We spray rice and orchards for growers. We run our own machines and pay for every repair, so I want our own electric spraying drone, about 1,000 a year across our depots. It should carry 16 litres (16 kg) of mix, put out up to 5 L/min over a 4 m swath, and fly for 0.14 h, a bit over 8 minutes, fully laden on one battery. We already own the packs: 44.4 V, 22 Ah, 236 x 172 x 80 mm, 6.1 kg, with a keyed anti-spark socket in one end. The pilot must be able to change droplet size from the ground between crops, and wettable powders mustn't block it. The tank outlet should take the G1/4 fittings we stock.

It travels in a pickup, so packed down it has to fit 1.3 x 1.3 m and 1.0 m high, and one person must get it ready without tools. In the air it can be 2.7 m across at most, because of our headlands. Two people lift it, so keep it under 30 kg with the battery in and the tank empty. Refilling and swapping the battery happen at every landing and can't need tools either.

It gets hosed down every evening and lives in chemicals. If one motor quits, it should come down under power, not fall. The spray gear will brush branches: 50 N sideways at its lowest point must not bend anything. Blades and spray heads are what we break most, so each should be changeable in the field in ten minutes with hand tools. I'm aiming at a build cost of about 3,000 dollars without the battery. How it's made and who makes it is up to you.

# The design

**What has to be lifted**

My mass budget is 22.7 kg with battery and empty tank. Adding up the pieces as they take shape gives nearer 25.8 kg, so I size for that: with 16 kg of liquid, 41.8 kg or 410 N. The pack holds 44.4 V x 22 Ah = 977 Wh. If I use 80 per cent of it in 0.14 h, a laden hover may draw about 5.5 kW.

Four rotors would be the efficient answer. Inside 2.7 m, with 50 mm between tips, they could be 1,090 mm across. But when one of four stops, the machine falls. With six I can shut down the opposite rotor too, and the other four carry 410 / 4 = 103 N each. So there are six, each lifting 68 N in a laden hover.

The span would allow six rotors of about 865 mm, but the arms grow with them and the folded machine reaches about 1.28 m, which leaves no margin. I take 762 mm on an 815 mm radius. Neighbouring axes are then also 815 mm apart, the tips clear by 53 mm, and the whole spans 2 x 815 + 762 = 2,392 mm.

Each rotor needs 2.9 N m at 2,560 rpm. A frameless 8120 outrunner gives 3.3 N m continuously and 5.7 N m at its controller's 60 A limit, which lifts about 133 N. I drive the blades directly, with no gearing to maintain. For structure I allow 150 N per rotor in a gust.

**Folding past the pumps**

The arms must fold. Folding them down looks neat, but the spray heads hang 272 mm below the arms. With the hinge 410 mm out, a side head would swing in to 138 mm from the centre, and the pumps reach out to 207 mm. So the outer arms fold sideways, all the same way round, through 102 degrees. The heads stay upright, and the folded pods lie within about 1.15 x 1.11 m.

At the hinge a gust bends with 150 N x 0.405 m = 61 N m. An over-centre latch would put that through a small pin and wear loose. Instead two turned end faces meet, and a fluted union nut with an M52 x 1.5 thread draws them together. The 6 mm pin has 0.2 mm of play in the tongue, so it only guides the fold. The nut frees in a little over five turns and stays on the arm. Tightened by hand to about 5 N m, it pulls with roughly 0.7 kN, while the gust asks for about 61 / 0.05 = 1.2 kN on one side. The nut is strong enough as a tie (61 N m over 5,600 mm3 is 11 MPa), but a hover's 68 N x 0.405 m = 28 N m is already more than that pull holds shut (0.7 kN x 0.025 m = 17.5 N m). The faces open slightly on one side; keeping them shut takes at least 5 x 28 / 17.5 = 8 N m in a hover and 17 N m in a gust, so the nut needs wings or a lever, and the joint's stiffness and wear need a test. Only friction keeps the nut from backing off in flight, and a loose nut lets the arm fold: that need is missed. It takes a spring catch, freed by hand. One of the nut's twelve flutes is 1.5 / 12 = 0.125 mm of slack, so the catch's step, its spring and a seat on the tongue that clears the fold have to be worked out.

The arms are 40 mm 6061-T6 tube. Where the 1.5 mm stub leaves the hub clamps, 150 N x 0.663 m = 99 N m over 1,683 mm3 gives 59 MPa. The 1 mm outer tube sees 53 N m at its bolt holes, over 994 mm3: 53 MPa. Carbon outer tubes would save about 0.27 kg in all, and the price aim doesn't allow it.

Each stub lies in two clamps 48 mm apart, between two 3 mm phenolic laminate plates. The gust puts 150 x 719 / 48 = 2.2 kN on the outer clamp, so each clamp is screwed to both plates. At 12 pairs a machine, die-casting pays, and both halves come from one die.

**Pods and blades**

A rotor's shaft power in hover is 2.9 N m x 268 rad/s = 777 W, against some 917 W drawn, so up to 140 W turns into heat in each pod. A closed motor would keep it in. I leave the motor open with varnished windings and mill twelve radial ways in the bell, so that it draws air up between the coils. The controller sits flat on a finned cover. Base, cap and cover are A380 die-castings, 6,000 of each a year. The bearing seats are turned in one chucking so that both 6901 bearings line up.

The blades are PA6-GF30 mouldings. Carbon blades would be stiffer, but we break blades and pay for them. The root is 10.8 mm thick with a 30 mm eye, cored by four flutes from the top, where lift compresses it; the stretched underside stays smooth. For a 7.8 mm root I estimate 20 MPa across the pivot's bore in hover and 20 x 133 / 68 = 39 MPa at full thrust, against about 30 MPa that the wet material bears in fatigue, and a thrown blade can hurt someone. Stress from bending falls with the square of the thickness, and from the blade's pull in proportion to it. So at 10.8 mm full thrust brings between 39 x (7.8 / 10.8)² = 20 MPa and 39 x 7.8 / 10.8 = 28 MPa. The flutes take a tenth of that section, so the 28 becomes 31 MPa, and it is more right at the bore's edge: the root has to be worked out afresh, and then needs a spin test.

**Getting 5 L/min into the crop**

A pressure nozzle passing 1.25 L/min at 3 bar has a hole of about 1.2 mm: powders block it, and a new droplet size means a new nozzle. I use four spinning discs under the side and rear arms, where motor speed sets the droplets. The narrowest passage at the head is 2.5 mm. Throwing 0.021 kg/s off a 35 mm radius at 11,000 rpm takes 0.03 N m; the motor is rated for 0.04. Two 5 L/min diaphragm pumps each feed two heads, through anti-drip valves.

Each head hangs on a 16 x 1.5 mm aluminium tube. A 50 N snag at the tip gives 11 N m at the upper lead hole, the weakest section, or about 75 MPa.

The tank is rotationally moulded HDPE with a 3.5 mm wall. Blow moulding would be quicker per piece, but its tool is too dear for 1,000 a year. The brass inserts scatter, so pump brackets, battery tray and radar have slots. The neck stands ahead of the hub, so the cap comes off with nothing in the way. The battery lies on top of the tank under two straps.

**Legs we can mend**

A welded frame would be scrap after one bad landing. I bolt 20 x 1.2 mm tubes into moulded tees, so one bent tube is one new tube. The legs lean 17.5 degrees. At twice the laden weight, 205 N a leg, an untied leg bends with 39 N m at its bracket, about 125 MPa. All of it on one skid doubles that, close to yield. A cross brace ties the rear legs, out of the terrain radar's beam; the front pair relies on it through the skids. What it spares each leg has to be worked out, and the tube thickened if need be.

**Wiring, assembly and service**

Motor leads run inside the arms and through the hinge bores, with slack in waves inside the stubs, and plug into a power board in the hub. Hoses and atomiser leads hang under the arms. A keyed anti-spark plug on the battery is the main switch.

The landing gear goes together first, then the bottom plate with its clamps and board. Finished arms are laid in from above, then come upper clamps, panels and top plate. Tank, pumps and spray heads follow, and blades go on last. The price of this layout is that changing an arm means lifting the canopy and undoing 24 top-plate screws.

**Check against the brief**

- 16 litres: the tank's mean section of about 0.09 m2 over 0.213 m leaves room after the wall; to be confirmed by filling.
- 0.14 h laden: to be tested. 977 Wh x 0.8 gives 0.782 kWh. While the tank stays full, pumps and discs stand still and the electronics take about 0.05 kW. The six shafts need 4.66 kW, so at the 85 per cent behind the pods' 140 W it flies 0.782 / (4.66 / 0.85 + 0.05) = 0.141 h, which leaves nothing for a poorer motor or a heavier machine. Spraying brings the 0.05 kW to 0.4 kW but empties the tank: at the mean 33.8 kg the shafts need 4.66 x (33.8 / 41.8)^1.5 = 3.39 kW, and it flies 0.782 / (3.39 / 0.85 + 0.4) = 0.18 h. If the full-tank hover falls short, the rotors must be wider, which costs longer arms, a larger folded size and some full thrust.
- 5 L/min: met by the ratings of pumps and disc motors. The 4 m swath from heads 1.63 m apart: to be tested.
- Droplet size from the ground: met by disc speed. Powders: to be tested.
- Owned pack: it fits, 236 mm in a 237 mm tray, but the make of its socket is still to be asked, to match the plug. G1/4 outlet: met.
- Span: met, 2.39 m. Folded: met, about 1.15 x 1.11 m and 0.88 m high at the aerial.
- Refilling and battery change without tools: met, by screw cap, straps and latched plug. Setting up: by hand, but open until the arm nuts hold.
- Under 30 kg: met at an estimated 25.8 kg, to be weighed.
- One motor out: the lift is there, at about 4.4 N m a motor, above the continuous 3.3 N m. That is 1.8 times the heat, and how long the windings bear it has to be worked out. The two rotors left on each side turn the same way, so heading can't be held and it may come down turning; the flight controller needs a landing mode for that. To be tested.
- Full thrust is 798 N, just under twice the laden weight. That is thin in gusts, so the wind it can bear laden has to be worked out.
- 50 N snag: at the very tip it loads the neck of the disc's spindle with 50 N x 42 mm = 2.1 N m. A 4 mm neck would see some 400 MPa and might bend, so it is 6 mm thick and sees about 110 MPa. Where the shaft leaves the motor, 50 N x 51 mm = 2.6 N m gives 120 MPa, and in the nut's M5 thread 50 N x 28 mm = 1.4 N m gives 220 MPa at most, which hard-drawn stainless steel bears. The rod stands it too, at 75 MPa against a yield of 240; the moulded foot is to be tested.
- Field repairs: a blade is two screws; a spray head is the disc's nut, three screws, a plug and a hose. To be timed.
- Nightly hosing: the rotors' motors have no shaft seal beyond their bearings' own, and bare lugs and an uncoated power board lie over the hub's open drains: they need a coating. To be tested.
- Chemicals: not shown. The polycarbonate lenses and ASA panels may crack, and have to be soaked in the mixes used.
- Cost: not costed; the parts list has to be priced before release. Aluminium arms, moulded blades, laminate plates, die-castings and the rotationally moulded tank serve it.

The model that follows has no catch on its arm nuts. The catch, the nut's grip and the blades' root must be settled, the blades spun and the full-tank hover flown before the machine is released.

design.py (build123d, millimetres) builds the pieces and their assembly, and ends with product, the parts list, where each made piece names the folder of its shop programs. Its other words: bodies: what moves as one, the first standing still; joins: how the copies of a body hold; joints: a tree, each at 0 in the pose drawn; stops: copies that meet at the end of a range; cables: drawn only; order: each copy with the way it comes from, and how far; show: about six seconds of the product at work; carries: the load of its use; yearly: how many are made in a year; spec: the ratings, loads, sizes and flows of such a product; drives: what moves each axis; tools: tool points with their payload; balances: it walks, flies, swims or balances. Part 1 of 5:

FILE: design.py
"""Six-rotor folding crop sprayer with a 16 litre tank and four disc atomisers. The nose is -y."""

import functools
import math

from build123d import *


# Airframe
REACH = 815  # hub centre to motor axis
ARM_Z = 695  # arm axes over the floor
ARM_COUNT = 6
NOZZLE_COUNT = 4  # under the side and rear arms
ARM_D, ARM_WALL, STUB_WALL = 40, 1, 1.5
STUB_FROM = 88  # inner end of the stub
M3_HOLE, M4_HOLE, M5_HOLE, RIVET_HOLE, RIVET_HEAD, PILOT_HOLE = 3.4, 4.5, 5.5, 4.1, 8.4, 2.4
M4_CLOSE, SOCKET_GAP = 4.3, 0.5  # cross bolts pass ISO 273 holes, close in the fitting and medium in the tube, which ends short of its socket's floor
DOWEL_D, DOWEL_L, DOWEL_HOLE = 4, 8, 4.1  # a pin in the hub and a bolt in the pod set each rotor's axis upright
CAST_DRAFT, CORE_DRAFT, MOULD_DRAFT, PIN_DRAFT = 1.5, 2, 1, 0.6
INSIDE_ROUND = 1  # where the walls of a moulding meet

# Hub
HUB_FLAT = 163  # centre to each of the twelve flats
HUB_GAP, PLATE = 50, 3
CLAMP_AT, CLAMP_W, CLAMP_WALL, CLAMP_SPLIT = (96, 144), 16, 4.5, 0.5  # root clamps; their ears stay apart, so that the screws' whole force grips the tube
CLAMP_EAR_AT, CLAMP_EAR_H, CLAMP_EAR_TAP, CLAMP_POST_AT, CLAMP_BOSS, CLAMP_TAP = 25.5, 19, 12.5, 17, 9.6, 8.2
SKIRT_AT, SKIRT_W, SKIRT_H, SKIRT_WALL, SKIRT_BULGE, SKIRT_FACE = 156, 83.4, 49.8, 2, 8, (81, 40)
TAB_W, TAB_H, TAB_LEAD, TAB_SLOT = 12, 2.8, 0.7, (15, 2.4)  # the panels' tabs in the plates
SKIRT_FOOT, SKIRT_FOOT_AT, SKIRT_SCREW_IN = (8, 2.5, 11), 34, 7  # the panels' feet on the bottom plate
BOOT_L, BOOT_ROOT, BOOT_LIP = 26, 49, 44.4
WINDOW_R, SPINE_W, SPOKE_W, CENTRE_PAD, LEAD_SLOT_AT, LEAD_SLOT = 84, 44, 12, (60, 78), 126, (44, 12)  # hand holes and slots in the top plate
DRAINS, DRAIN_D, DRAIN_SLOT_AT, DRAIN_SLOT_L = [(x, y) for x in (-51, 51) for y in (-53, 11)] + [(0, -98)], 6, (0, -11), 16
BATTERY_GROMMETS, BATTERY_GROMMET = [(-34, -132), (-13, -132)], (14, 8)  # hole, bore
BATTERY_LEAD, ARM_LEAD, CONVERTER_LEAD, TWIN_LEAD, ATOMISER_LEAD, THIN_LEAD, LAMP_LEAD = 8, 4, 5, 4, 4, 2.5, 1.5  # outside diameters
LOOM_GROMMET_AT, LOOM_GROMMET = (0, 100), (25, 19)
PILLARS = [(x, y) for x in (-108, 108) for y in (-62, 62)]  # under the canopy's screws
BOARD_FLAT, BOARD_T, BOARD_LIFT = 74, 3.2, 8  # power board
BOARD_POSTS = [(x, y) for x in (-54, 54) for y in (-31, 31)]
SOCKET_AT, SOCKET_PITCH = 46, 7.2  # XT60PW sockets
TERMINALS, TERMINAL_GRID, TERMINAL_PITCH, TERMINAL_HOLE = [(-11, -54), (11, -54)], 5, 2.54, 1.6  # M8 terminals for the battery's leads
AUX_PITCH, AUX_AT = 5, [(50, 15), (-50, 15), (-50, -15), (50, -15)]  # XT30 outlets: right pump, left pump, converter, power module
CAMERA_Z, CAMERA, CAMERA_SCREW, CAMERA_SCREW_Z, CAMERA_LAMP = 19, (100, 50, 22), 30, 6, 36
RECEIVER_Y, BUS_HUB_Y, POWER_MODULE_Y = -86, 88, 134

# Canopy, from the top plate's upper face
CANOPY_WALL, CANOPY_LIP, CANOPY_PLAY, CANOPY_FOOT, CANOPY_SHOULDER, CANOPY_H = 2, 3.5, 0.5, 161, 148, 37
DOME = (95, 120, 118)  # centre to its sides, its ends and its corners' facets
DOME_TIERS = [(20, 15), (16, 34)]  # rise and inset
GASKET, GASKET_SEATED, GASKET_W = 3, 2, 4

# Arm hinge, along the arm from the faces that meet
HINGE_AT, FOLD = 410, 102
PIN_OFF, PIN_D, PIN_L, KNUCKLE, KNUCKLE_ROOM, KNUCKLE_BLEND = 16, 6, 30, 6.5, 9.5, 3.2  # under the sleeve
PIN_SEAT, TONGUE_EYE = 5.98, 6.2  # an ISO 8734 pin is tight in the fork, and so free in the tongue that it bears nothing in flight
TONGUE_W, SLOT_W, SLOT_END = 12.6, 14.2, -13
FRICTION_D, FRICTION_T, DISC_SPRING_T, DISC_SPRING_H = 12.5, 0.8, 0.7, 1  # a DIN 2093 spring, drawn free, presses the tongue on a washer with 600 N
NOSE_D, BARREL_D, BAND_D, SOCKET_D, HOLLOW_D, WAY_D = 49.4, 44, 45.5, 40.2, 38, 22
FORK_L, FORK_BAND, FORK_SHOULDER, FORK_SOCKET, FORK_WEB, FORK_BOLT, FORK_RIVET = 102, 78, 21, 42, 15, 93, 86
FORK_WINDOW, FORK_WINDOW_AT = (26, 8), 58
TONGUE_L, TONGUE_BAND, TONGUE_SOCKET, TONGUE_WEB, TONGUE_BOLT, TONGUE_RIVET = 58, 42, 18, 11, 51, 48
LOCK_THREAD, LOCK_PITCH, THREAD_FROM, THREAD_TO, THREAD_RELIEF = 52, 1.5, 10, 16, 49.5  # M52 x 1.5 on the tongue
RING_SEAT, RING_BORE_FREE, RING_CORD, RING_GROOVE = 46.2, 46, 2, (-18.5, -15.8)
FLANGE_D, FLANGE_FROM, FLANGE_TO, SPOT_D = 58, 18.5, 23, 10
SLEEVE_D, SLEEVE_L = 58, 44
SLEEVE_LIP, SLEEVE_THREAD, SLEEVE_RELIEF = 5, 8, 3
FLUTES, FLUTE_D, FLUTE_DEEP, FLUTE_L = 12, 12, 1.5, 30

# Motor pod, from where the motor's axis crosses the arm's; the arm comes from -x
POD_D, POD_TOP, POD_LOW, POD_WALL, DECK = 88, 18, 14, 2.7, 3
NECK_END, NECK_ROOM, TROUGH_END, TROUGH_WALL, CAP_END, LEAD_WAY = -54, -49, -98, 3.5, -55, 20  # the way passes an XT60 plug
END_WALL, TUBE_END, TUBE_SEAL_T, TUBE_SEAL_IN, LEAD_Y, LEAD_STEP = 4, -58, 6, 1.5, 4.5, 3.6  # a foam disc, squeezed from 6 to 4 between tube and wall, shuts the tube's mouth round the leads
TROUGH_DRAFT = 3  # the die's halves shut on each other in the plane of the trough's end
POD_BOLT_X, POD_BOLT_BOSS, POD_BOLT_SEAT = -78, 10, 24.5
EAR_X, EAR_Y, EAR_D, EAR_LOW, EAR_HIGH, EAR_FLANGE, CAP_GAP = (-89, -67), 26.5, 9, 9, 13, 3, 1
TOWER_D, TOWER_TOP, TOWER_WAY = 30, 40, 21.5
BEARING, BEARING_SEAT = (12, 24, 6), 23.99  # 6901 in an M7 seat
STATOR_D, STATOR_Z, STATOR_H, STATOR_SLOTS, STATOR_BOLTS, PHASE_AT, PHASE_HOLE = 81, 23, 20, 36, 23, (0, -33.5), 12.5
COVER_BOSS, COVER_BOLTS, COVER_ANGLES = 6.5, 37.5, (50, 130, 230, 310)
COVER_H, COVER_FLAT, COVER_FLOOR, COVER_TAIL, COVER_SEAT, COVER_PAD = 8, 70, 2.5, -50.5, 3, -26
GROOVES, GROOVE_W, GROOVE_DEEP, GROOVE_R = range(-18, 25, 6), 4, 5, 32  # between the cover's fins
CONTROLLER, CONTROLLER_SCREWS = (50, 46, 7), [(18, -18), (-18, 18)]
LENS_X, LENS, LENS_H, LENS_WALL, LENS_SCREW, LENS_DRAFT = -38.5, (23, 42), 15, 1.6, 12, 6
LAMP_BOARD, LAMP_T, LAMP_HOLE, LAMP_PAD = (18, 35), 1.6, 8, 1.6

# Rotor
RING_Z, RING_H, RING_BORE, RING_EDGE, MAGNETS, MAGNET_BORE = 20.5, 25.5, 85, 0.3, 42, 81.6
BELL_TOP, BELL_SKIN, BELL_SPIGOT, BELL_HUB, BELL_NOSE = 52, 5, 2.8, 34, 15.5
SPIGOT_WALL = 1.4  # thinner than the magnets, so that it stays clear of the stator's teeth
FAN_WAYS, FAN_W, FAN_FROM, FAN_SKIN = 12, 12, 27, 2.5  # the bell is a radial fan: it draws air in under the flux ring and up between the coils
SHAFT_END, SHAFT_HEAD, SHAFT_HEAD_H, PILOT_D, PILOT_H, CIRCLIP_GROOVE = 11.5, 15, 2, 8, 4, (11.5, 1.1)
SHIM_D, SHIM_T = 18, 0.5  # DIN 988, chosen at assembly for 0.1 of end play
PROP_D, PIVOT_AT, PIVOT_D, PIVOT_THREAD, HUB_SCREW = 762, 36, 8, 6, 9
PROP_CLAMP_W, PROP_CLAMP_BOSS, PROP_CLAMP_FLOOR, PROP_CLAMP_LAND, POST = 20, 33, 5, 12, (16, 20)
ROOT_T, EYE_D, NECK_W, NECK_L, WASHER_T, WASHER_D, STRAP_T, STRAP_W = 10.8, 30, 28, 18, 0.5, 20, 3.5, 18  # root and strap fill a 16 mm shoulder screw
WAVE_GAP, WAVE_D, WAVE_T, WAVE_H = 0.7, 16, 0.2, 1  # a wave spring presses each blade with 55 N; it is drawn 0.3 into the strap
EDGE_LAND, ROOT_LAND = 1, 3  # the blade's edges are this thick, and fuller where they leave the root
# A rotor lifts 68 N, its share of the laden weight, at 2,560 rpm and 2.9 N m, and 133 N at 3,580 rpm and 5.7 N m
BLADE_ROWS = [  # from the pivot: distance, leading edge, trailing edge, thickness, pitch angle, camber in per cent
    (40, 15, 20, 10.5, 13, 3), (65, 18, 34, 7, 21, 6), (95, 21, 43, 5, 21, 6), (130, 21, 42, 4, 17, 6), (170, 20, 38, 3.8, 14, 6), (210, 18, 33, 3.5, 12, 6),
    (250, 16, 28, 3.1, 11, 6), (290, 13, 23, 2.7, 10, 6), (320, 10, 19, 2.4, 9, 6), (PROP_D / 2 - PIVOT_AT, 3, 14, 2, 9, 6)]
ROOT_FLUTE_INNER, ROOT_FLUTE_OUTER, ROOT_FLUTE_W, ROOT_FLUTE_DRAFT = 3, 9, 1.8, 2  # four flutes core out the root from above and leave its stretched underside smooth
ROOT_FLUTE_SUNK, ROOT_FLUTE_RAMP = 0.5, (5, 8)  # their round floors lie just under the mean line; the inner two sink in past the pivot, the outer two join behind it
ROTOR_ANGLES = (-15, -24, -68, -18, 52, -35)  # where the blades stand, from +x

# Atomiser, down from the pod's cover
ROD_D, ROD_WALL, ROD_L, ROD_SOCKET, ROD_RIVETS, ROD_LEADS, ROD_LEAD_D = 16, 1.5, 148, 22, (9, 133), (23, 104), 6
FOOT_FLANGE, FOOT_T, FOOT_L, FOOT_SCREW = (40, 24), 5, 16, 15.5
FOOT_FLOOR = 4.45  # the rod's rim stops in the round of this floor
HEAD_SOCKET, HEAD_D, HEAD_L, HEAD_STEP, HEAD_WALL, HEAD_LEAD, HEAD_LEAD_D = 33, 38, 46, 8, 2.2, 13.8, 4.2
HEAD_SCREW_AT, HEAD_RIB, HEAD_PILOT, HEAD_HOLE = 17.2, 5, 1.9, 2.4  # three screws join shroud and housing
SHROUD_D, SHROUD_H, SHROUD_RIM, SHROUD_WALL, NIPPLE_AT, NIPPLE_D, NIPPLE_H = 82, 15, 3, 2.2, 26, 10, 10
NIPPLE_THREAD, NIPPLE_TAP, NIPPLE_BORE, NIPPLE_DRILL, SPINDLE_WAY = 5, 12.2, 4.2, 13.5, 9  # M5 for a hose barb; the way passes the spindle's collar
FEED_D, FEED_Z, FEED_ANGLE = 3, -4.5, 40  # the jet meets the disc inside its ribs
SPINNER_MOTOR, SPINNER_SCREW, SPINDLE_D, SPINDLE_THREAD, SPINDLE_COLLAR = (28, 32), 8, 6, 5, (8, 3)  # the disc's hub stands against the collar
DISC_D, DISC_T, DISC_DROP, DISC_HUB, DISC_HUB_H, DISC_RIBS, DISC_FLAT = 70, 2, 23, 11, 12, 24, 2.5  # it throws the spray out under the shroud's rim
SPIKE_D, SPIKE_L, SPIKE_TIP = 10, 28, 3
TIE_AT, TIE_DROP, TIE_LOOP = (290, 622), 37, 12

# Landing gear, along the leg from the skid's axis
TRACK, SKID_Z, SKID_L, LEAN, LEG_Y = 666, 15, 490, 17.5, 76
LEG_D, LEG_WALL, LEG_TOP, BRACE_AT, RAIL_AT, TANK_TAB_AT, BOX_AT = 20, 1.2, 668, 66, 372, 432, 560
TEE_D, TEE_RUN, TEE_BORE, TEE_PAD, BRACE_RUN, SHELL_SPLIT = 26, 32, 20.2, 13.5, (-15, 20), 0.5
TEE_STEM, BRACE_STEM = (13, 25, 36), (16, 29, 40)  # socket floor, bolt, mouth
TEE_RIBS, TEE_RIB_W, TEE_RIB_BORE = 8, 1.6, 20.1  # low ribs without draft seat the tube along the whole socket and keep the legs from racking
TEE_RIB_RAMP = (3, 0.8)  # run and rise of their lead-in
BRACKET_W, BRACKET_L, BRACKET_SOCKET, BRACKET_WING, BRACKET_T, BRACKET_BOLT = 26, 28, 28, 36, 9, 14
BRACKET_SCREWS = [(128, 0), (104, -7), (104, 7)]  # from the hub's centre and from the leg's plane
SKID_SLEEVE_D, SKID_CAP_D, SKID_CAP_L, SKID_CAP_END, SOFT_BORE = 29, 30, 22, 5, 19.4
TANK_TAB_L, TANK_TAB_FOOT, TANK_TAB_WALL, TANK_TAB_SCREW = 24, 25, 4, 18.5
TANK_TAB_SLIT, TANK_TAB_LUGS, TANK_TAB_PINCH = 2, (7, 9), 17.5
LOOM_AT, LOOM_LOOP, LOOM_TIES = (-4, -26), 15, (513, 520, 460, 520)  # hoses and leads beside the legs

# Tank, from the middle of its flat bottom
TANK_Z, TANK_WALL, TANK_ROUND = 298, 3.5, 12
TANK_PLAN = [(64, -195), (180, -152), (180, 105), (70, 170)]  # the right half of its belt
TANK_BELT, TANK_H, TANK_INSET = (67, 102), 213, 90
BAY_X, BAY_Y, BAY_W, BAY_DRAFT = 152, -20, 62, 12  # hollows for the pumps
NECK_Y, NECK_D, NECK_TOP, CHIN_FROM, CHIN_ANGLE, NECK_BLEND, NECK_FLARE = -248, 110, 224, 76, 42, 45, 52
NECK_SHOULDER, SHOULDER_Y, SHOULDER_SLOPE = 218, -175, 18  # the flare stands above the tank's top, and runs down into it
FILLER_THREAD, FILLER_H, FILLER_BORE = 102, 22, 84  # under the cap
CAP_PITCH, CAP_TURNS, CAP_DEPTH, CAP_PLAY, CAP_FLANK = 6, 2, 3, 0.7, 15  # the caps' threads; the play a side takes up a neck that is 1 per cent large
RIDGE_W, RIDGE_AT, CAP_GROOVE, CAP_RELIEF, CAP_LEAD_IN = 3.8, 15.4, 4.4, (-6, -2), 3.2  # the thread is chamfered at both ends
SUMP_Y, SUMP_D, SUMP_H, OUTLET_THREAD, OUTLET_H, OUTLET_BORE = 45, 56, 11, 41, 30, 24
INSERT_D, INSERT_L, INSERT_FLANGE, INSERT_PROUD, INSERT_THREAD, INSERT_ROUND = 8, 9, 10, 1.5, 9, 2.5  # moulded in
SPARE_INSERTS = (41, (58, 29))  # on the chin: across, heights
CAP_D, CAP_H, CAP_WALL, CAP_RIBS, SEAL_T, SEAL_SEATED = 107, 24, 2.5, 24, 3, 2.1
VENT_AT, VENT_D, VENT_H, VENT_WELL, VENT_STACK = 24, 4.6, 8, 6.4, 9.6  # a slit valve passes air both ways and keeps splashes in
OUTLET_CAP_D, OUTLET_CAP_H, PORT_D, PORT_PITCH, PORT_L = 46, 21, 13.16, 1.337, 8  # G1/4 port
PUMP_X, PUMP_TOP, PUMP_D, PUMP_L, PUMP_SCREW, PUMP_PORT = 182, 366, 48, 134, 14, 104
PUMP_BRACKET_T, PUMP_BRACKET_W, PUMP_BRACKET_H, PUMP_BRACKET_L, PUMP_BRACKET_ROUND, PUMP_BRACKET_BOLT = 3, 42, 34, 52, 4, (12, 22)
RADAR_Y, RADAR, RADAR_BOLT = -64, (70, 66, 20), (41, 24)
PUMP_BRACKET_SLOT, RADAR_SLOT = 7, 8  # they take up the scatter of the tank's inserts
BATTERY, BATTERY_Y = (172, 236, 80), -4
TRAY_W, TRAY_T, TRAY_LIP, TRAY_PLAY, TRAY_BOLT, TRAY_SLOT = 214, 2, 14, 1, (98, 100), 10
TRAY_WINDOW, TRAY_WINDOW_PITCH, TRAY_PAD, TRAY_PAD_X, STRAP_Y, WEBBING = (56, 58), (72, 74), (18, 180, 2), 73, 55, (25, 1.2)

# Converter box and aerials
BOX, BOX_BASE_H, BOX_LID_H, BOX_WALL, BOX_ROUND, BOX_POSTS, BOX_NOTCH = (108, 84), 22, 34, 2, 6, (42, 30), (34, 6)
CONVERTER, CONVERTER_Y, CONVERTER_SCREW = (62, 48, 32), 18, 22  # on the box's back, with its fins in the rotors' wash
SPLITTER, SPLITTER_X, SPLITTER_Z, SPLITTER_SCREWS = (34, 72, 1.6), 19, -9, [(32, -19.5), (32, 19.5)]  # the board in the box
VH_PITCH, VH_AT, XH_PITCH, XH_AT, SUPPLY_AT = 3.96, [(17.5, 11 - 13 * k) for k in range(NOZZLE_COUNT)], 2.5, (28, -31), (18.5, 26.5)  # its JST and XT60PW sockets
CLIP_AT, CLIP_SCREW, CLIP_LIFT = 38, 18, 12.3  # P-clips for 20 mm tube
MAST_AT, MAST_CLAMP_W, MAST_CLAMP_WALL, MAST_SEAT, MAST_PINCH, MAST_SLIT = 301, 10, 3, 30, 28, 2
MAST_H, PUCK_D, PUCK_H, WHIP_H = 87, 62, 18, 155
GPS_ARM, WHIP_ARM = 0, 5

UP, DOWN = (Align.CENTER, Align.CENTER, Align.MIN), (Align.CENTER, Align.CENTER, Align.MAX)


def sin(angle):
    return math.sin(math.radians(angle))


def cos(angle):
    return math.cos(math.radians(angle))


def tan(angle):
    return math.tan(math.radians(angle))


def polar(radius, angle, across=0):
    return radius * cos(angle) - across * sin(angle), radius * sin(angle) + across * cos(angle)


def outline(points, plane=Plane.XZ):
    """A closed figure; in the XZ plane, half the section of a round piece."""
    with BuildSketch(plane) as figure:
        Polygon(*points, align=None)
    return figure.sketch


def oblong(width, height, z, radius=0, x=0):
    with BuildSketch(Plane.XY.offset(z)) as figure:
        with Locations((x, 0)):
            RectangleRounded(width, height, radius) if radius else Rectangle(width, height)
    return figure.sketch


def circle(d, z, at=((0, 0),)):
    with BuildSketch(Plane.XY.offset(z)) as figure:
        with Locations(*at):
            Circle(d / 2)
    return figure.sketch


def twelve_sides(flat, z=0):
    with BuildSketch(Plane.XY.offset(z)) as figure:
        RegularPolygon(flat, 12, major_radius=False, rotation=15)
    return figure.sketch


def level_edges(piece, z):
    return piece.edges().filter_by(lambda e: all(abs((e @ t).Z - z) < 0.01 for t in (0, 0.5, 1)))


# ---------------------------------------------------------------- Hub

PLATE_SCREWS = [polar(at, 60 * k, side * CLAMP_POST_AT) for k in range(ARM_COUNT) for at in CLAMP_AT for side in (-1, 1)]
BRACKET_HOLES = [(sx * x, sy * LEG_Y + y) for sx in (1, -1) for sy in (-1, 1) for x, y in BRACKET_SCREWS]
PANEL_SCREWS = [polar(SKIRT_AT - SKIRT_SCREW_IN, 30 * k, side * SKIRT_FOOT_AT) for k in range(12) for side in (-1, 1)]


def plate_outline():
    with BuildSketch() as plate:
        RegularPolygon(HUB_FLAT, 12, major_radius=False, rotation=15)
        fillet(plate.vertices(), 6)
        with PolarLocations(SKIRT_AT + SKIRT_WALL / 2, 12):
            SlotOverall(*TAB_SLOT, rotation=90, mode=Mode.SUBTRACT)
        with Locations(*PLATE_SCREWS):
            Circle(M4_HOLE / 2, mode=Mode.SUBTRACT)
    return plate.sketch


def make_bottom_plate():
    with BuildPart() as plate:
        extrude(plate_outline(), PLATE)
        with Locations(*BRACKET_HOLES):
            Hole(M4_HOLE / 2)
        with Locations(*BOARD_POSTS, *PANEL_SCREWS):
            Hole(M3_HOLE / 2)
        with Locations(*DRAINS):
            Hole(DRAIN_D / 2)
        with BuildSketch():
            with Locations(DRAIN_SLOT_AT):
                SlotOverall(DRAIN_SLOT_L, DRAIN_D)
        extrude(amount=PLATE, mode=Mode.SUBTRACT)
        with Locations(*BATTERY_GROMMETS):
            Hole(BATTERY_GROMMET[0] / 2)
        with Locations(LOOM_GROMMET_AT):
            Hole(LOOM_GROMMET[0] / 2)
    return plate.part


def top_windows():
    """A hand hole over each arm's plug, and a slot for leads at each end."""
    with BuildSketch() as windows:
        Circle(WINDOW_R)
        Rectangle(SPINE_W, 2 * HUB_FLAT, mode=Mode.SUBTRACT)
        Rectangle(*CENTRE_PAD, mode=Mode.SUBTRACT)
        for angle in (-30, 30):
            Rectangle(2 * HUB_FLAT, SPOKE_W, rotation=angle, mode=Mode.SUBTRACT)
        fillet(windows.vertices(), 3.5)
        with Locations((0, -LEAD_SLOT_AT), (0, LEAD_SLOT_AT)):
            SlotOverall(*LEAD_SLOT)
    return windows.sketch


def make_top_plate():
    with BuildPart() as plate:
        extrude(plate_outline(), PLATE)
        extrude(top_windows(), PLATE, mode=Mode.SUBTRACT)
        with Locations(*PILLARS):
            Hole(M3_HOLE / 2)
    return plate.part


CLAMP_EARS, CLAMP_POSTS = ([(0, -at), (0, at)] for at in (CLAMP_EAR_AT, CLAMP_POST_AT))


def clamp_slab():
    with BuildPart() as slab:
        extrude(oblong(CLAMP_W, 4 * CLAMP_EAR_AT, CLAMP_SPLIT), HUB_GAP / 2, taper=CAST_DRAFT)
    return slab.part


def clamp_casting():
    """Half of a clamp: the arm runs along x, the ears face the other half's, and the posts stand on a plate at +z."""
    with BuildPart() as clamp:
        Cylinder(ARM_D / 2 + CLAMP_WALL, 2 * CLAMP_W, rotation=(0, 90, 0))
        add(clamp_slab(), mode=Mode.INTERSECT)
        extrude(circle(CLAMP_BOSS, CLAMP_SPLIT, CLAMP_POSTS), HUB_GAP / 2 - CLAMP_SPLIT, taper=CAST_DRAFT)
        extrude(circle(CLAMP_BOSS - 1, CLAMP_SPLIT, CLAMP_EARS), CLAMP_EAR_H - CLAMP_SPLIT, taper=CAST_DRAFT)
        extrude(oblong(CLAMP_WALL, 2 * CLAMP_EAR_AT, CLAMP_SPLIT), CLAMP_EAR_H - CLAMP_SPLIT, taper=CAST_DRAFT)  # webs tie the ears to the posts
        Cylinder(ARM_D / 2, 2 * CLAMP_W, rotation=(0, 90, 0), mode=Mode.SUBTRACT)
    return clamp.part


def root_clamp(ear_hole):
    with BuildPart() as clamp:
        add(clamp_casting())
        extrude(circle(4, HUB_GAP / 2, CLAMP_POSTS), -CLAMP_TAP, mode=Mode.SUBTRACT)  # M4
        extrude(circle(ear_hole, 0, CLAMP_EARS), CLAMP_EAR_H, mode=Mode.SUBTRACT)
    return clamp.part


def make_upper_clamp():
    return root_clamp(M4_HOLE)


def make_lower_clamp():
    with BuildPart() as clamp:
        add(root_clamp(3.3))
        extrude(circle(4, CLAMP_SPLIT, CLAMP_EARS), CLAMP_EAR_TAP, mode=Mode.SUBTRACT)  # M4
        Hole(DOWEL_D / 2)
    return clamp.part


def skirt_rim():
    """What panels and boots share: a frame with a pointed tab for each plate."""
    with BuildPart() as rim:
        with BuildSketch():
            Rectangle(SKIRT_W, SKIRT_H)
            Rectangle(TAB_W, SKIRT_H + 2 * TAB_H)
        extrude(amount=SKIRT_WALL)
        tips = rim.edges().filter_by(Axis.X).group_by(Axis.Y)
        chamfer(tips[0] + tips[-1], TAB_LEAD)
    return rim.part


def skirt_feet():
    width, thick, length = SKIRT_FOOT
    with BuildPart() as feet:
        with BuildSketch() as roots:
            with Locations((-SKIRT_FOOT_AT, -SKIRT_H / 2), (SKIRT_FOOT_AT, -SKIRT_H / 2)):
                Rectangle(width, thick, align=(Align.CENTER, Align.MIN))
        extrude(amount=SKIRT_WALL)
        extrude(roots.sketch, -length, taper=PIN_DRAFT)
    return feet.part


SKIRT_HOLES = [(side * SKIRT_FOOT_AT, -SKIRT_H / 2, -SKIRT_SCREW_IN) for side in (-1, 1)]


def with_foot_holes(moulding):
    with BuildPart() as piece:
        add(moulding)
        with Locations(*[Location(at, (90, 0, 0)) for at in SKIRT_HOLES]):
            Hole(M3_HOLE / 2, SKIRT_FOOT[1])
    return piece.part


def panel_moulding():
    width, height = SKIRT_FACE
    with BuildPart() as panel:
        add(skirt_rim())
        loft([oblong(SKIRT_W, SKIRT_H, SKIRT_WALL), oblong(width, height, SKIRT_BULGE)])
        with BuildPart(mode=Mode.SUBTRACT) as room:
            loft([oblong(SKIRT_W - 3.6, SKIRT_H - 3.6, 0), oblong(width - 3.4, height - 2, SKIRT_BULGE - SKIRT_WALL)])
            fillet(room.edges() - level_edges(room, 0), INSIDE_ROUND)
        add(skirt_feet())
    return panel.part


def make_skirt_panel():
    return with_foot_holes(panel_moulding())


NOSE_HOLES = [(-CAMERA_SCREW, CAMERA_SCREW_Z, M3_HOLE), (CAMERA_SCREW, CAMERA_SCREW_Z, M3_HOLE), (0, CAMERA_SCREW_Z, 8)]  # the camera's screws and lead


def make_nose_panel():
    with BuildPart() as panel:
        add(make_skirt_panel())
        for x, y, d in NOSE_HOLES:
            with Locations((x, y, SKIRT_BULGE)):
                Hole(d / 2)
    return panel.part


def boot_moulding():
    with BuildPart() as boot:
        add([skirt_rim(), skirt_feet()])
        loft([circle(BOOT_ROOT, SKIRT_WALL), circle(BOOT_LIP, BOOT_L)])
        feet = level_edges(boot, 0).filter_by(Axis.X).filter_by(lambda e: abs(e.center().Y) < SKIRT_H / 2 - 1)
        fillet(level_edges(boot, SKIRT_WALL).filter_by(lambda e: e.is_closed) + feet, INSIDE_ROUND)
        loft([circle(BOOT_ROOT - 3.6, 0), circle(BOOT_LIP - 2 * SKIRT_WALL, BOOT_L)], mode=Mode.SUBTRACT)
    return boot.part


def make_arm_boot():
    return with_foot_holes(boot_moulding())


def dome_outline(inset, z):
    side, end, corner = (size - inset for size in DOME)
    reach = corner * math.sqrt(2)
    half = [(reach - end, -end), (side, side - reach), (side, reach - side), (reach - end, end)]
    return outline(half + [(-x, y) for x, y in half[::-1]], Plane.XY.offset(z))


def make_canopy():
    (rise, inset), (crown, crown_inset) = DOME_TIERS
    wall, lip, top = CANOPY_WALL, HUB_FLAT + CANOPY_PLAY, CANOPY_H + rise + crown
    with BuildPart() as canopy:
        loft([twelve_sides(lip + wall + 0.2, -CANOPY_LIP), twelve_sides(lip + wall - 0.1, GASKET_SEATED + wall)])
        loft([twelve_sides(CANOPY_FOOT, GASKET_SEATED + wall), twelve_sides(CANOPY_SHOULDER, CANOPY_H)])
        loft([dome_outline(0, CANOPY_H), dome_outline(inset, CANOPY_H + rise), dome_outline(inset + crown_inset, top)], ruled=True)
        loft([twelve_sides(lip + 0.2, -CANOPY_LIP), twelve_sides(lip, GASKET_SEATED)], mode=Mode.SUBTRACT)
        loft([twelve_sides(CANOPY_FOOT - 1.4, GASKET_SEATED), twelve_sides(CANOPY_SHOULDER - 1.4, CANOPY_H - wall)], mode=Mode.SUBTRACT)
        loft([dome_outline(1, CANOPY_H - wall), dome_outline(inset + 1.3, CANOPY_H + rise - 1.6), dome_outline(inset + crown_inset + 0.4, top - wall)], ruled=True, mode=Mode.SUBTRACT)
        seat, ledge, ceiling, shoulder = canopy.faces().filter_by(Axis.Z).sort_by(Axis.Z)[1:5]
        corners = [seat.outer_wire(), *ledge.inner_wires(), ceiling.outer_wire(), *shoulder.inner_wires()]
        fillet([edge for corner in corners for edge in corner.edges()], INSIDE_ROUND)
        with Locations(*[(x, y, CANOPY_H) for x, y in PILLARS]):
            Hole(M3_HOLE / 2, wall)
    return canopy.part


def make_canopy_gasket():
    with BuildPart() as gasket:
        extrude(twelve_sides(HUB_FLAT - 0.5), GASKET)
        extrude(twelve_sides(HUB_FLAT - 0.5 - GASKET_W), GASKET, mode=Mode.SUBTRACT)
    return gasket.part


SOCKET_PINS = [polar(SOCKET_AT, 60 * k, side * SOCKET_PITCH / 2) for k in range(ARM_COUNT) for side in (-1, 1)]
AUX_PINS = [(x + side * AUX_PITCH / 2, y) for x, y in AUX_AT for side in (-1, 1)]
TERMINAL_PINS = [tuple(place.position)[:2] for place in GridLocations(TERMINAL_PITCH, TERMINAL_PITCH, TERMINAL_GRID, TERMINAL_GRID)]


def make_power_board():
    with BuildPart() as board:
        extrude(twelve_sides(BOARD_FLAT), BOARD_T)
        for places, d in ((BOARD_POSTS, 3.2), (SOCKET_PINS, 2.7), (AUX_PINS, 1.8), ([(x + u, y + v) for x, y in TERMINALS for u, v in TERMINAL_PINS], TERMINAL_HOLE)):
            with Locations(*places):
                Hole(d / 2)
    return board.part


# ---------------------------------------------------------------- Arms
# The hinge's pieces have z along the arm, x toward the side that it folds to, and y up.

STUB_L, TUBE_FROM = HINGE_AT - FORK_SOCKET - SOCKET_GAP - STUB_FROM, TONGUE_SOCKET + SOCKET_GAP
TUBE_L, STUB_PIN_AT = REACH + TUBE_END - HINGE_AT - TUBE_FROM, CLAMP_AT[0] - STUB_FROM
STUB_HOLES = [(HINGE_AT - FORK_RIVET - STUB_FROM, RIVET_HOLE)], [(HINGE_AT - FORK_BOLT - STUB_FROM, M4_HOLE)]  # level, upright
TUBE_HOLES = [(TONGUE_RIVET - TUBE_FROM, RIVET_HOLE)], [(TONGUE_BOLT - TUBE_FROM, M4_HOLE), (TUBE_L - TUBE_END + POD_BOLT_X, DOWEL_HOLE)]


def tube(d, wall, length, along_x=(), along_y=()):
    """A sawn tube along z, with cross holes given as (z, diameter)."""
    with BuildPart() as piece:
        with BuildSketch():
            Circle(d / 2)
            Circle(d / 2 - wall, mode=Mode.SUBTRACT)
        extrude(amount=length)
        for holes, turn in ((along_x, (0, 90, 0)), (along_y, (90, 0, 0))):
            for z, hole in holes:
                with Locations((0, 0, z)):
                    Cylinder(hole / 2, 2 * d, rotation=turn, mode=Mode.SUBTRACT)
    return piece.part


def make_arm_stub():
    with BuildPart() as stub:
        add(tube(ARM_D, STUB_WALL, STUB_L, *STUB_HOLES))
        with Locations(Location((0, -ARM_D / 2, STUB_PIN_AT), (90, 0, 0))):
            Hole(DOWEL_HOLE / 2, 2 * STUB_WALL)
    return stub.part


def make_arm_tube():
    return tube(ARM_D, ARM_WALL, TUBE_L, *TUBE_HOLES)


def knuckle_outline(way):
    """A hinge half seen along its pin: end face, knuckle, and the mitre that stops the fold. way: the side that its body lies on."""
    mitre = (PIN_OFF + 30 * cos(FOLD / 2), way * 30 * sin(FOLD / 2))
    with BuildSketch(Plane.XZ) as figure:
        Polygon((-40, 0), (PIN_OFF, 0), mitre, (mitre[0], way * 120), (-40, way * 120), align=None)
        with Locations((PIN_OFF, 0)):
            Circle(KNUCKLE)
        fillet([v for v in figure.vertices() if abs(math.hypot(v.X - PIN_OFF, v.Y) - KNUCKLE) < 0.01 and (v.X < PIN_OFF or way * v.Y > 1)], KNUCKLE_BLEND)
    return figure.sketch


def both_sides(x, y, z):
    """Two places on a line along y, each looking outward."""
    return [Location((x, side * y, z), (-90 * side, 0, 0)) for side in (1, -1)]


FORK_OUTSIDE = [(BAND_D / 2 - 0.5, -FORK_L), (BAND_D / 2, 0.5 - FORK_L), (BAND_D / 2, -FORK_BAND), (BARREL_D / 2, 2 - FORK_BAND), (BARREL_D / 2, -FORK_SHOULDER),
                (NOSE_D / 2 - 0.3, -FORK_SHOULDER), (NOSE_D / 2, 0.3 - FORK_SHOULDER)]
FORK_NOSE = [(NOSE_D / 2, RING_GROOVE[0]), (RING_SEAT / 2, RING_GROOVE[0]), (RING_SEAT / 2, RING_GROOVE[1]), (NOSE_D / 2, RING_GROOVE[1]), (NOSE_D / 2, KNUCKLE + 0.5)]
FORK_INSIDE = [(SOCKET_D / 2 + 0.6, -FORK_L), (SOCKET_D / 2, 0.6 - FORK_L), (SOCKET_D / 2, -FORK_SOCKET), (HOLLOW_D / 2, -FORK_SOCKET), (HOLLOW_D / 2, -FORK_WEB),
               (WAY_D / 2 + 1, -FORK_WEB), (WAY_D / 2, 1 - FORK_WEB), (WAY_D / 2, KNUCKLE + 0.5)]


def make_hinge_fork():
    with BuildPart() as fork:
        revolve(outline(FORK_OUTSIDE + FORK_NOSE + FORK_INSIDE[::-1]), Axis.Z)
        extrude(knuckle_outline(-1), NOSE_D, both=True, mode=Mode.INTERSECT)
        with BuildSketch(Plane.YZ.offset(PIN_OFF - KNUCKLE_ROOM)):
            with Locations((0, SLOT_END)):
                RectangleRounded(SLOT_W, 30, KNUCKLE_BLEND, align=(Align.CENTER, Align.MIN))
        extrude(amount=NOSE_D, mode=Mode.SUBTRACT)
        with Locations(*both_sides(PIN_OFF, PIN_L / 2, 0)):
            Cylinder(KNUCKLE_ROOM, NOSE_D, align=UP, mode=Mode.SUBTRACT)
            Hole(PIN_SEAT / 2, PIN_L / 2)
        with Locations(*both_sides(0, BARREL_D / 2, -FORK_BOLT)):
            Cylinder(SPOT_D / 2, 5, align=UP, mode=Mode.SUBTRACT)
            Hole(M4_CLOSE / 2, 5)
        with Locations((0, 0, -FORK_RIVET)):
            Cylinder(RIVET_HOLE / 2, NOSE_D, rotation=(0, 90, 0), mode=Mode.SUBTRACT)
        with BuildSketch(Plane.YZ):
            with Locations((0, -FORK_WINDOW_AT)):
                SlotOverall(*FORK_WINDOW, rotation=90)
        extrude(amount=NOSE_D, both=True, mode=Mode.SUBTRACT)
    return fork.part


TONGUE_NOSE = [(NOSE_D / 2, -KNUCKLE - 0.5), (NOSE_D / 2, THREAD_FROM - (LOCK_THREAD - NOSE_D) / 2), (LOCK_THREAD / 2, THREAD_FROM), (LOCK_THREAD / 2, THREAD_TO), (THREAD_RELIEF / 2, THREAD_TO),
               (THREAD_RELIEF / 2, FLANGE_FROM), (FLANGE_D / 2 - 0.5, FLANGE_FROM), (FLANGE_D / 2, FLANGE_FROM + 0.5)]
TONGUE_OUTSIDE = [(BAND_D / 2 - 0.5, TONGUE_L), (BAND_D / 2, TONGUE_L - 0.5), (BAND_D / 2, TONGUE_BAND), (BARREL_D / 2, TONGUE_BAND - 2), (BARREL_D / 2, FLANGE_TO),
                  (FLANGE_D / 2 - 1, FLANGE_TO), (FLANGE_D / 2, FLANGE_TO - 1)]
TONGUE_INSIDE = [(SOCKET_D / 2 + 0.6, TONGUE_L), (SOCKET_D / 2, TONGUE_L - 0.6), (SOCKET_D / 2, TONGUE_SOCKET), (HOLLOW_D / 2, TONGUE_SOCKET), (HOLLOW_D / 2, TONGUE_WEB),
                 (WAY_D / 2 + 1, TONGUE_WEB), (WAY_D / 2, TONGUE_WEB - 1), (WAY_D / 2, -KNUCKLE - 0.5)]


def make_hinge_tongue():
    with BuildPart() as tongue:
        revolve(outline(TONGUE_NOSE + TONGUE_OUTSIDE[::-1] + TONGUE_INSIDE), Axis.Z)
        extrude(knuckle_outline(1), NOSE_D, both=True, mode=Mode.INTERSECT)
        with Locations(*both_sides(PIN_OFF, TONGUE_W / 2, 0)):
            Cylinder(KNUCKLE_ROOM, NOSE_D, align=UP, mode=Mode.SUBTRACT)
            Hole(TONGUE_EYE / 2, TONGUE_W / 2)
        with Locations(*both_sides(0, BARREL_D / 2, TONGUE_BOLT)):
            Cylinder(SPOT_D / 2, 5, align=UP, mode=Mode.SUBTRACT)
            Hole(M4_CLOSE / 2, 5)
        with Locations((0, 0, TONGUE_RIVET)):
            Cylinder(RIVET_HOLE / 2, NOSE_D, rotation=(0, 90, 0), mode=Mode.SUBTRACT)
    return tongue.part


SLEEVE_BORE, LIP_BORE, LOCK_MINOR, THREAD_END = NOSE_D + 0.1, BAND_D + 0.2, LOCK_THREAD - 1.082 * LOCK_PITCH, SLEEVE_L - SLEEVE_THREAD
SLEEVE_MOUTH = [(LOCK_THREAD / 2, SLEEVE_L), (LOCK_THREAD / 2, THREAD_END), (LOCK_THREAD / 2 + 0.2, THREAD_END), (LOCK_THREAD / 2 + 0.2, THREAD_END - SLEEVE_RELIEF)]
SLEEVE_INSIDE = [(LOCK_MINOR / 2, THREAD_END - SLEEVE_RELIEF), (SLEEVE_BORE / 2, THREAD_END - SLEEVE_RELIEF - 1.2), (SLEEVE_BORE / 2, SLEEVE_LIP), (LIP_BORE / 2, SLEEVE_LIP), (LIP_BORE / 2, 0)]


def make_lock_sleeve():
    """A union nut: its lip bears on the fork's shoulder, and its thread draws the tongue's end face tight on the fork's. Lip and thread are greased."""
    with BuildPart() as sleeve:
        revolve(outline([(SLEEVE_D / 2 - 2, 0), (SLEEVE_D / 2, 2), (SLEEVE_D / 2, SLEEVE_L - 0.5), (SLEEVE_D / 2 - 0.5, SLEEVE_L)] + SLEEVE_MOUTH + SLEEVE_INSIDE), Axis.Z)
        with PolarLocations(SLEEVE_D / 2 + FLUTE_D / 2 - FLUTE_DEEP, FLUTES):
            Cylinder(FLUTE_D / 2, FLUTE_L, align=UP, mode=Mode.SUBTRACT)
    return sleeve.part


def mast_clamp_outline():
    with BuildSketch() as figure:
        Circle(ARM_D / 2 + MAST_CLAMP_WALL)
        Rectangle(12, MAST_SEAT, align=(Align.CENTER, Align.MIN))
        Rectangle(16, MAST_PINCH + 5, align=(Align.CENTER, Align.MAX))
        fillet([v for v in figure.vertices() if abs(v.X) < 9 and ARM_D / 2 < abs(v.Y) < ARM_D / 2 + MAST_CLAMP_WALL], 3.2)
        Circle(ARM_D / 2, mode=Mode.SUBTRACT)
    return figure.sketch


def make_mast_clamp():
    with BuildPart() as clamp:
        extrude(mast_clamp_outline(), MAST_CLAMP_W)
        Box(MAST_SLIT, 2 * MAST_PINCH, 2 * MAST_CLAMP_W, align=(Align.CENTER, Align.MAX, Align.CENTER), mode=Mode.SUBTRACT)
        with Locations(Location((0, -MAST_PINCH, MAST_CLAMP_W / 2), (0, 90, 0))):
            Cylinder(M3_HOLE / 2, 10, align=UP, mode=Mode.SUBTRACT)
            Cylinder(1.5, 10, align=DOWN, mode=Mode.SUBTRACT)  # M3
        with Locations(Location((0, MAST_SEAT, MAST_CLAMP_W / 2), (-90, 0, 0))):
            Cylinder(2.5, MAST_SEAT, align=DOWN, mode=Mode.SUBTRACT)  # M5 for the mast
    return clamp.part


# ---------------------------------------------------------------- Motor pod

TROUGH_R = ARM_D / 2 + TROUGH_WALL
EARS = [(x, side * EAR_Y) for x in EAR_X for side in (-1, 1)]
COVER_SCREWS = [polar(COVER_BOLTS, angle) for angle in COVER_ANGLES]
STATOR_SCREWS = [polar(STATOR_BOLTS, 120 * k) for k in range(3)]
DECK_UNDER, UPPER_BEARING = POD_TOP - DECK, TOWER_TOP - BEARING[2]
COVER_TAP = 9


def strip(x0, x1, width, z, radius=0):
    return oblong(x1 - x0, width, z, radius, (x0 + x1) / 2)


def arm_bore(r=ARM_D / 2):
    with BuildPart() as bore:
        with Locations((TROUGH_END, 0, 0)):
            Cylinder(r, 2 * POD_D, rotation=(0, 90, 0))
    return bore.part


def cap_slab():
    with BuildPart() as slab:
        extrude(strip(TROUGH_END, CAP_END, 4 * TROUGH_R, CAP_GAP), 2 * TROUGH_R, taper=CAST_DRAFT)
    return slab.part


def trough_slab():
    with BuildPart() as slab:
        extrude(strip(TROUGH_END, COVER_TAIL - 0.3, 4 * TROUGH_R, 0), -2 * TROUGH_R, taper=TROUGH_DRAFT)
    return slab.part


def tube_seat():
    with BuildPart() as seat:
        add(arm_bore())
        extrude(strip(TROUGH_END - 10, NECK_END, 4 * TROUGH_R, 0), -2 * TROUGH_R, taper=CORE_DRAFT, mode=Mode.INTERSECT)
    return seat.part


def pod_bay():
    with BuildPart() as bay:  # for the controller
        extrude(circle(POD_D - 2 * POD_WALL, -POD_LOW), POD_LOW + DECK_UNDER, taper=CORE_DRAFT)
        extrude(strip(NECK_ROOM, -10, ARM_D + 1, -POD_LOW, 4), 2 * POD_LOW - DECK, taper=CORE_DRAFT)
        with BuildSketch(Plane.XY.offset(-POD_LOW)):
            for angle in COVER_ANGLES:
                with Locations(polar(COVER_BOLTS + 3, angle)):
                    SlotCenterToCenter(6, COVER_BOSS, rotation=angle)
        extrude(amount=POD_LOW + DECK_UNDER, taper=-MOULD_DRAFT, mode=Mode.SUBTRACT)
    return bay.part


def pod_casting():
    """The pod's base as it leaves the die, with stock on the bearing tower, which is closed for the sprue."""
    with BuildPart() as base:
        add(trough_slab())
        extrude(strip(NECK_END, NECK_END + END_WALL, 4 * TROUGH_R, 0), POD_TOP, taper=CAST_DRAFT)  # the tube's seal bears on this wall
        add(arm_bore(TROUGH_R), mode=Mode.INTERSECT)
        extrude(circle(POD_BOLT_BOSS, 0, [(POD_BOLT_X, 0)]), -POD_BOLT_SEAT, taper=CAST_DRAFT)
        extrude(strip(EAR_X[0], EAR_X[1], 2 * EAR_Y + EAR_D - 1, 0), -EAR_FLANGE, taper=CAST_DRAFT)
        extrude(circle(EAR_D, 0, EARS), -EAR_LOW, taper=CAST_DRAFT)
        for amount in (POD_TOP, -POD_LOW):
            extrude(circle(POD_D, 0), amount, taper=CAST_DRAFT)
        for amount in (POD_LOW, -POD_LOW):
            extrude(strip(NECK_END, -20, 2 * TROUGH_R + 0.4, 0), amount, taper=CAST_DRAFT)
        add(tube_seat(), mode=Mode.SUBTRACT)
        add(pod_bay(), mode=Mode.SUBTRACT)
        extrude(circle(TOWER_D + 0.6, TOWER_TOP + 0.5), POD_TOP - TOWER_TOP - 0.5, taper=-1)
        extrude(circle(TOWER_WAY - 0.6, DECK_UNDER), TOWER_TOP - 2.5 - DECK_UNDER, taper=1.2, mode=Mode.SUBTRACT)
    return base.part

def make_pod_base():
    with BuildPart() as base:
        add(pod_casting())
        revolve(outline([(TOWER_D / 2, POD_TOP), (TOWER_D, POD_TOP), (TOWER_D, TOWER_TOP + 1), (0, TOWER_TOP + 1), (0, TOWER_TOP), (TOWER_D / 2, TOWER_TOP)]), Axis.Z, mode=Mode.SUBTRACT)
        Cylinder(TOWER_WAY / 2, TOWER_TOP, align=UP, mode=Mode.SUBTRACT)
        with Locations((0, 0, DECK_UNDER), (0, 0, UPPER_BEARING)):
            Cylinder(BEARING_SEAT / 2, BEARING[2], align=UP, mode=Mode.SUBTRACT)  # seats for 6901 bearings
        chamfer([e for e in base.edges().filter_by(GeomType.CIRCLE) if abs(e.radius - BEARING_SEAT / 2) < 0.01 and round(e.arc_center.Z) in (DECK_UNDER, TOWER_TOP)], 0.4)
        with Locations(*[(x, y, POD_TOP) for x, y in STATOR_SCREWS]):
            Hole(M4_HOLE / 2, DECK)
        with Locations((*PHASE_AT, POD_TOP)):
            Hole(PHASE_HOLE / 2, DECK)  # the phase leads are sealed in it with silicone
        with Locations((POD_BOLT_X, 0)):
            Hole(DOWEL_HOLE / 2, POD_BOLT_SEAT)
        with Locations(*EARS):
            Hole(2, EAR_LOW)  # M4
        with Locations(*[(x, y, -POD_LOW) for x, y in COVER_SCREWS]):
            Cylinder(1.5, COVER_TAP, align=UP, mode=Mode.SUBTRACT)  # M3
        with Locations((NECK_END, 0, 0)):
            Cylinder(LEAD_WAY / 2, 14, rotation=(0, 90, 0), mode=Mode.SUBTRACT)
    return base.part


def make_pod_cap():
    with BuildPart() as cap:
        add(arm_bore(TROUGH_R))
        add(cap_slab(), mode=Mode.INTERSECT)
        extrude(strip(EAR_X[0], EAR_X[1], 2 * EAR_Y + EAR_D - 1, CAP_GAP), EAR_FLANGE, taper=CAST_DRAFT)
        extrude(circle(EAR_D + 0.6, CAP_GAP, EARS), EAR_HIGH - CAP_GAP, taper=CAST_DRAFT)
        extrude(circle(POD_BOLT_BOSS, CAP_GAP, [(POD_BOLT_X, 0)]), POD_BOLT_SEAT - CAP_GAP, taper=CAST_DRAFT)
        for z, places in ((EAR_HIGH, EARS), (POD_BOLT_SEAT, [(POD_BOLT_X, 0)])):
            extrude(circle(M4_HOLE, z, places), CAP_GAP - z, taper=-CORE_DRAFT, mode=Mode.SUBTRACT)
        add(arm_bore(), mode=Mode.SUBTRACT)
    return cap.part


LEAD_SLIT = (2 * LEAD_STEP + ARM_LEAD, ARM_LEAD)


def make_tube_seal():
    with BuildPart() as seal:
        with BuildSketch():
            Circle(ARM_D / 2)
            with Locations((LEAD_Y, 0)):
                SlotOverall(*LEAD_SLIT, rotation=90, mode=Mode.SUBTRACT)
        extrude(amount=TUBE_SEAL_T)
    return seal.part


FOOT_SCREWS = [(0, -FOOT_SCREW), (0, FOOT_SCREW)]
LENS_SCREWS = [(0, -LENS_SCREW), (0, LENS_SCREW)]


def cover_casting():
    """The pod's lid and finned heat sink. Its upper face, z = 0, is left bare: the controller lies flat on it in thermal paste, and its rim is bedded in silicone."""
    rim, floor = POD_D / 2 - 0.4, COVER_FLOOR - COVER_H
    with BuildPart() as cover:
        revolve(outline([(0, 0), (rim, 0), (rim - 0.3, -COVER_FLOOR), (COVER_FLAT / 2, -COVER_H), (0, -COVER_H)]), Axis.Z)
        extrude(strip(COVER_TAIL, -10, 2 * TROUGH_R - 1, 0, 4), -COVER_H, taper=4)
        extrude(strip(COVER_TAIL + 3, COVER_PAD, ARM_D - 1, 0, 3), floor, taper=5, mode=Mode.SUBTRACT)
        with BuildSketch(Plane.XY.offset(-COVER_H)):
            for x in GROOVES:
                with Locations((x, 0)):
                    SlotOverall(2 * math.sqrt(GROOVE_R**2 - x**2), GROOVE_W, rotation=90)
        extrude(amount=GROOVE_DEEP, taper=3, mode=Mode.SUBTRACT)
        extrude(circle(7, GROOVE_DEEP - COVER_H, FOOT_SCREWS + CONTROLLER_SCREWS), -GROOVE_DEEP, taper=3)
        extrude(circle(6.6, -COVER_SEAT, COVER_SCREWS), -COVER_H, taper=-4, mode=Mode.SUBTRACT)
        extrude(circle(M3_HOLE, -COVER_SEAT, COVER_SCREWS), COVER_SEAT, taper=-4, mode=Mode.SUBTRACT)
        extrude(circle(M3_HOLE, -COVER_H, [(LENS_X, y) for _, y in LENS_SCREWS]), COVER_FLOOR, taper=-4, mode=Mode.SUBTRACT)
        extrude(circle(LAMP_HOLE, -COVER_H, [(LENS_X, 0)]), COVER_FLOOR, taper=-4, mode=Mode.SUBTRACT)
    return cover.part


def make_pod_cover():
    with BuildPart() as cover:
        add(cover_casting())
        with Locations(*FOOT_SCREWS):
            Hole(1.5)  # M3
        with Locations(*CONTROLLER_SCREWS):
            Hole(M3_HOLE / 2)
    return cover.part


def make_lamp_lens():
    width, length = LENS
    with BuildPart() as lens:
        extrude(oblong(width, length, 0, 7), -LENS_H, taper=LENS_DRAFT)
        fillet(lens.faces().sort_by(Axis.Z)[0].edges(), 4)
        with BuildPart(mode=Mode.SUBTRACT) as room:
            extrude(oblong(width - 2 * LENS_WALL, length - 2 * LENS_WALL, 0, 7 - LENS_WALL), LENS_WALL - LENS_H, taper=LENS_DRAFT)
            fillet(room.faces().sort_by(Axis.Z)[0].edges(), 4 - LENS_WALL)
        extrude(circle(6, -LAMP_T, LENS_SCREWS), LAMP_T + LENS_WALL - LENS_H - 0.3, taper=-MOULD_DRAFT)
        extrude(circle(PILOT_HOLE, -LAMP_T, LENS_SCREWS), LAMP_T + LENS_WALL + 1 - LENS_H, taper=PIN_DRAFT, mode=Mode.SUBTRACT)
    return lens.part


def make_lamp_board():
    with BuildPart() as board:
        extrude(oblong(*LAMP_BOARD, 0, 5), LAMP_T)
        with Locations(*LENS_SCREWS):
            Hole(1.6)
    return board.part


# ---------------------------------------------------------------- Rotor

HUB_SCREWS = [(x, y) for x in (-HUB_SCREW, HUB_SCREW) for y in (-HUB_SCREW, HUB_SCREW)]
PIVOTS = [(PIVOT_AT, 0), (-PIVOT_AT, 0)]
BELL_SEAT, BELL_BORE, SPIGOT_D = RING_Z + RING_H, BEARING[0] - 0.03, RING_BORE - 0.06
POST_TOP = PROP_CLAMP_LAND + ROOT_T + 2 * WASHER_T + WAVE_GAP
BELL_UNDERSIDE = [(BELL_NOSE / 2, TOWER_TOP), (BELL_NOSE / 2, TOWER_TOP + 1), (BELL_HUB / 2, TOWER_TOP + 1), (BELL_HUB / 2, BELL_TOP - BELL_SKIN), (SPIGOT_D / 2 - SPIGOT_WALL, BELL_TOP - BELL_SKIN),
                  (SPIGOT_D / 2 - SPIGOT_WALL, BELL_SEAT - BELL_SPIGOT)]
BELL_RIM = [(SPIGOT_D / 2 - 0.3, BELL_SEAT - BELL_SPIGOT), (SPIGOT_D / 2, BELL_SEAT - BELL_SPIGOT + 0.6), (SPIGOT_D / 2, BELL_SEAT),
            (POD_D / 2, BELL_SEAT), (POD_D / 2, BELL_TOP - 1.5), (POD_D / 2 - 1.5, BELL_TOP)]
BELL_RECESS = [(SHAFT_HEAD / 2 + 0.2, BELL_TOP), (SHAFT_HEAD / 2 + 0.2, BELL_TOP - SHAFT_HEAD_H), (BELL_BORE / 2 + 0.4, BELL_TOP - SHAFT_HEAD_H), (BELL_BORE / 2, BELL_TOP - SHAFT_HEAD_H - 0.4)]


def make_motor_bell():
    with BuildPart() as bell:
        revolve(outline(BELL_UNDERSIDE + BELL_RIM + BELL_RECESS + [(BELL_BORE / 2, TOWER_TOP)]), Axis.Z)
        with BuildSketch(Plane.XY.offset(TOWER_TOP)):
            with PolarLocations(FAN_FROM + POD_D / 4, FAN_WAYS):
                SlotOverall(POD_D / 2, FAN_W)
        extrude(amount=BELL_TOP - FAN_SKIN - TOWER_TOP, mode=Mode.SUBTRACT)
        with Locations(*HUB_SCREWS):
            Hole(2)  # M4
    return bell.part


def make_flux_ring():
    with BuildPart() as ring:
        with BuildSketch():
            Circle(POD_D / 2)
            Circle(RING_BORE / 2, mode=Mode.SUBTRACT)
        extrude(amount=RING_H)
        chamfer(ring.edges().filter_by(GeomType.CIRCLE), RING_EDGE)
    return ring.part


GROOVE_TOP = DECK_UNDER - SHIM_T
SHAFT_OUTSIDE = [(BEARING[0] / 2 - 0.5, SHAFT_END), (BEARING[0] / 2, SHAFT_END + 0.5), (BEARING[0] / 2, GROOVE_TOP - CIRCLIP_GROOVE[1]), (CIRCLIP_GROOVE[0] / 2, GROOVE_TOP - CIRCLIP_GROOVE[1]),
                 (CIRCLIP_GROOVE[0] / 2, GROOVE_TOP), (BEARING[0] / 2, GROOVE_TOP), (BEARING[0] / 2, BELL_TOP - SHAFT_HEAD_H), (SHAFT_HEAD / 2, BELL_TOP - SHAFT_HEAD_H),
                 (SHAFT_HEAD / 2, BELL_TOP - 0.1), (PILOT_D / 2 - 0.025, BELL_TOP - 0.1), (PILOT_D / 2 - 0.025, BELL_TOP + PILOT_H - 0.5), (PILOT_D / 2 - 0.5, BELL_TOP + PILOT_H)]


def make_motor_shaft():
    with BuildPart() as shaft:  # its pilot centres the blade clamp
        revolve(outline([(0, SHAFT_END)] + SHAFT_OUTSIDE + [(0, BELL_TOP + PILOT_H)]), Axis.Z)
    return shaft.part


def blade_clamp_outline():
    with BuildSketch() as figure:
        SlotCenterToCenter(2 * PIVOT_AT, PROP_CLAMP_W)
        Circle(PROP_CLAMP_BOSS / 2)
        fillet([v for v in figure.vertices() if abs(v.X) < PROP_CLAMP_BOSS / 2 and abs(abs(v.Y) - PROP_CLAMP_W / 2) < 0.01], 5.5)
    return figure.sketch


def make_blade_clamp():
    with BuildPart() as clamp:
        extrude(blade_clamp_outline(), POST_TOP)  # two posts keep this height: they carry the strap and stop the blades
        extrude(oblong(2 * POST[0], 2 * PROP_CLAMP_BOSS, PROP_CLAMP_FLOOR), POST_TOP, mode=Mode.SUBTRACT)
        for side in (-1, 1):
            extrude(oblong(PIVOT_AT, 2 * PROP_CLAMP_BOSS, PROP_CLAMP_LAND, 0, side * (POST[1] + PIVOT_AT / 2)), POST_TOP, mode=Mode.SUBTRACT)
        with Locations(*PIVOTS):
            Hole(PIVOT_THREAD / 2)
        with Locations(*HUB_SCREWS):
            Hole(M4_HOLE / 2)
        Hole(PILOT_D / 2)
    return clamp.part


STRAP_WINDOW, STRAP_EYE = (40, 7), PIVOT_D + 0.05


def make_blade_strap():
    with BuildPart() as strap:
        with BuildSketch():
            SlotCenterToCenter(2 * PIVOT_AT, STRAP_W)
            SlotOverall(*STRAP_WINDOW, mode=Mode.SUBTRACT)
            with Locations(*PIVOTS):
                Circle(STRAP_EYE / 2, mode=Mode.SUBTRACT)
        extrude(amount=STRAP_T)
    return strap.part


def mean_line(y, lead, trail, angle, camber):
    """The height of a blade section's middle, y ahead of the blade's axis."""
    return y * tan(angle) + camber / 100 * 4 * (lead - y) * (y + trail) / (lead + trail)
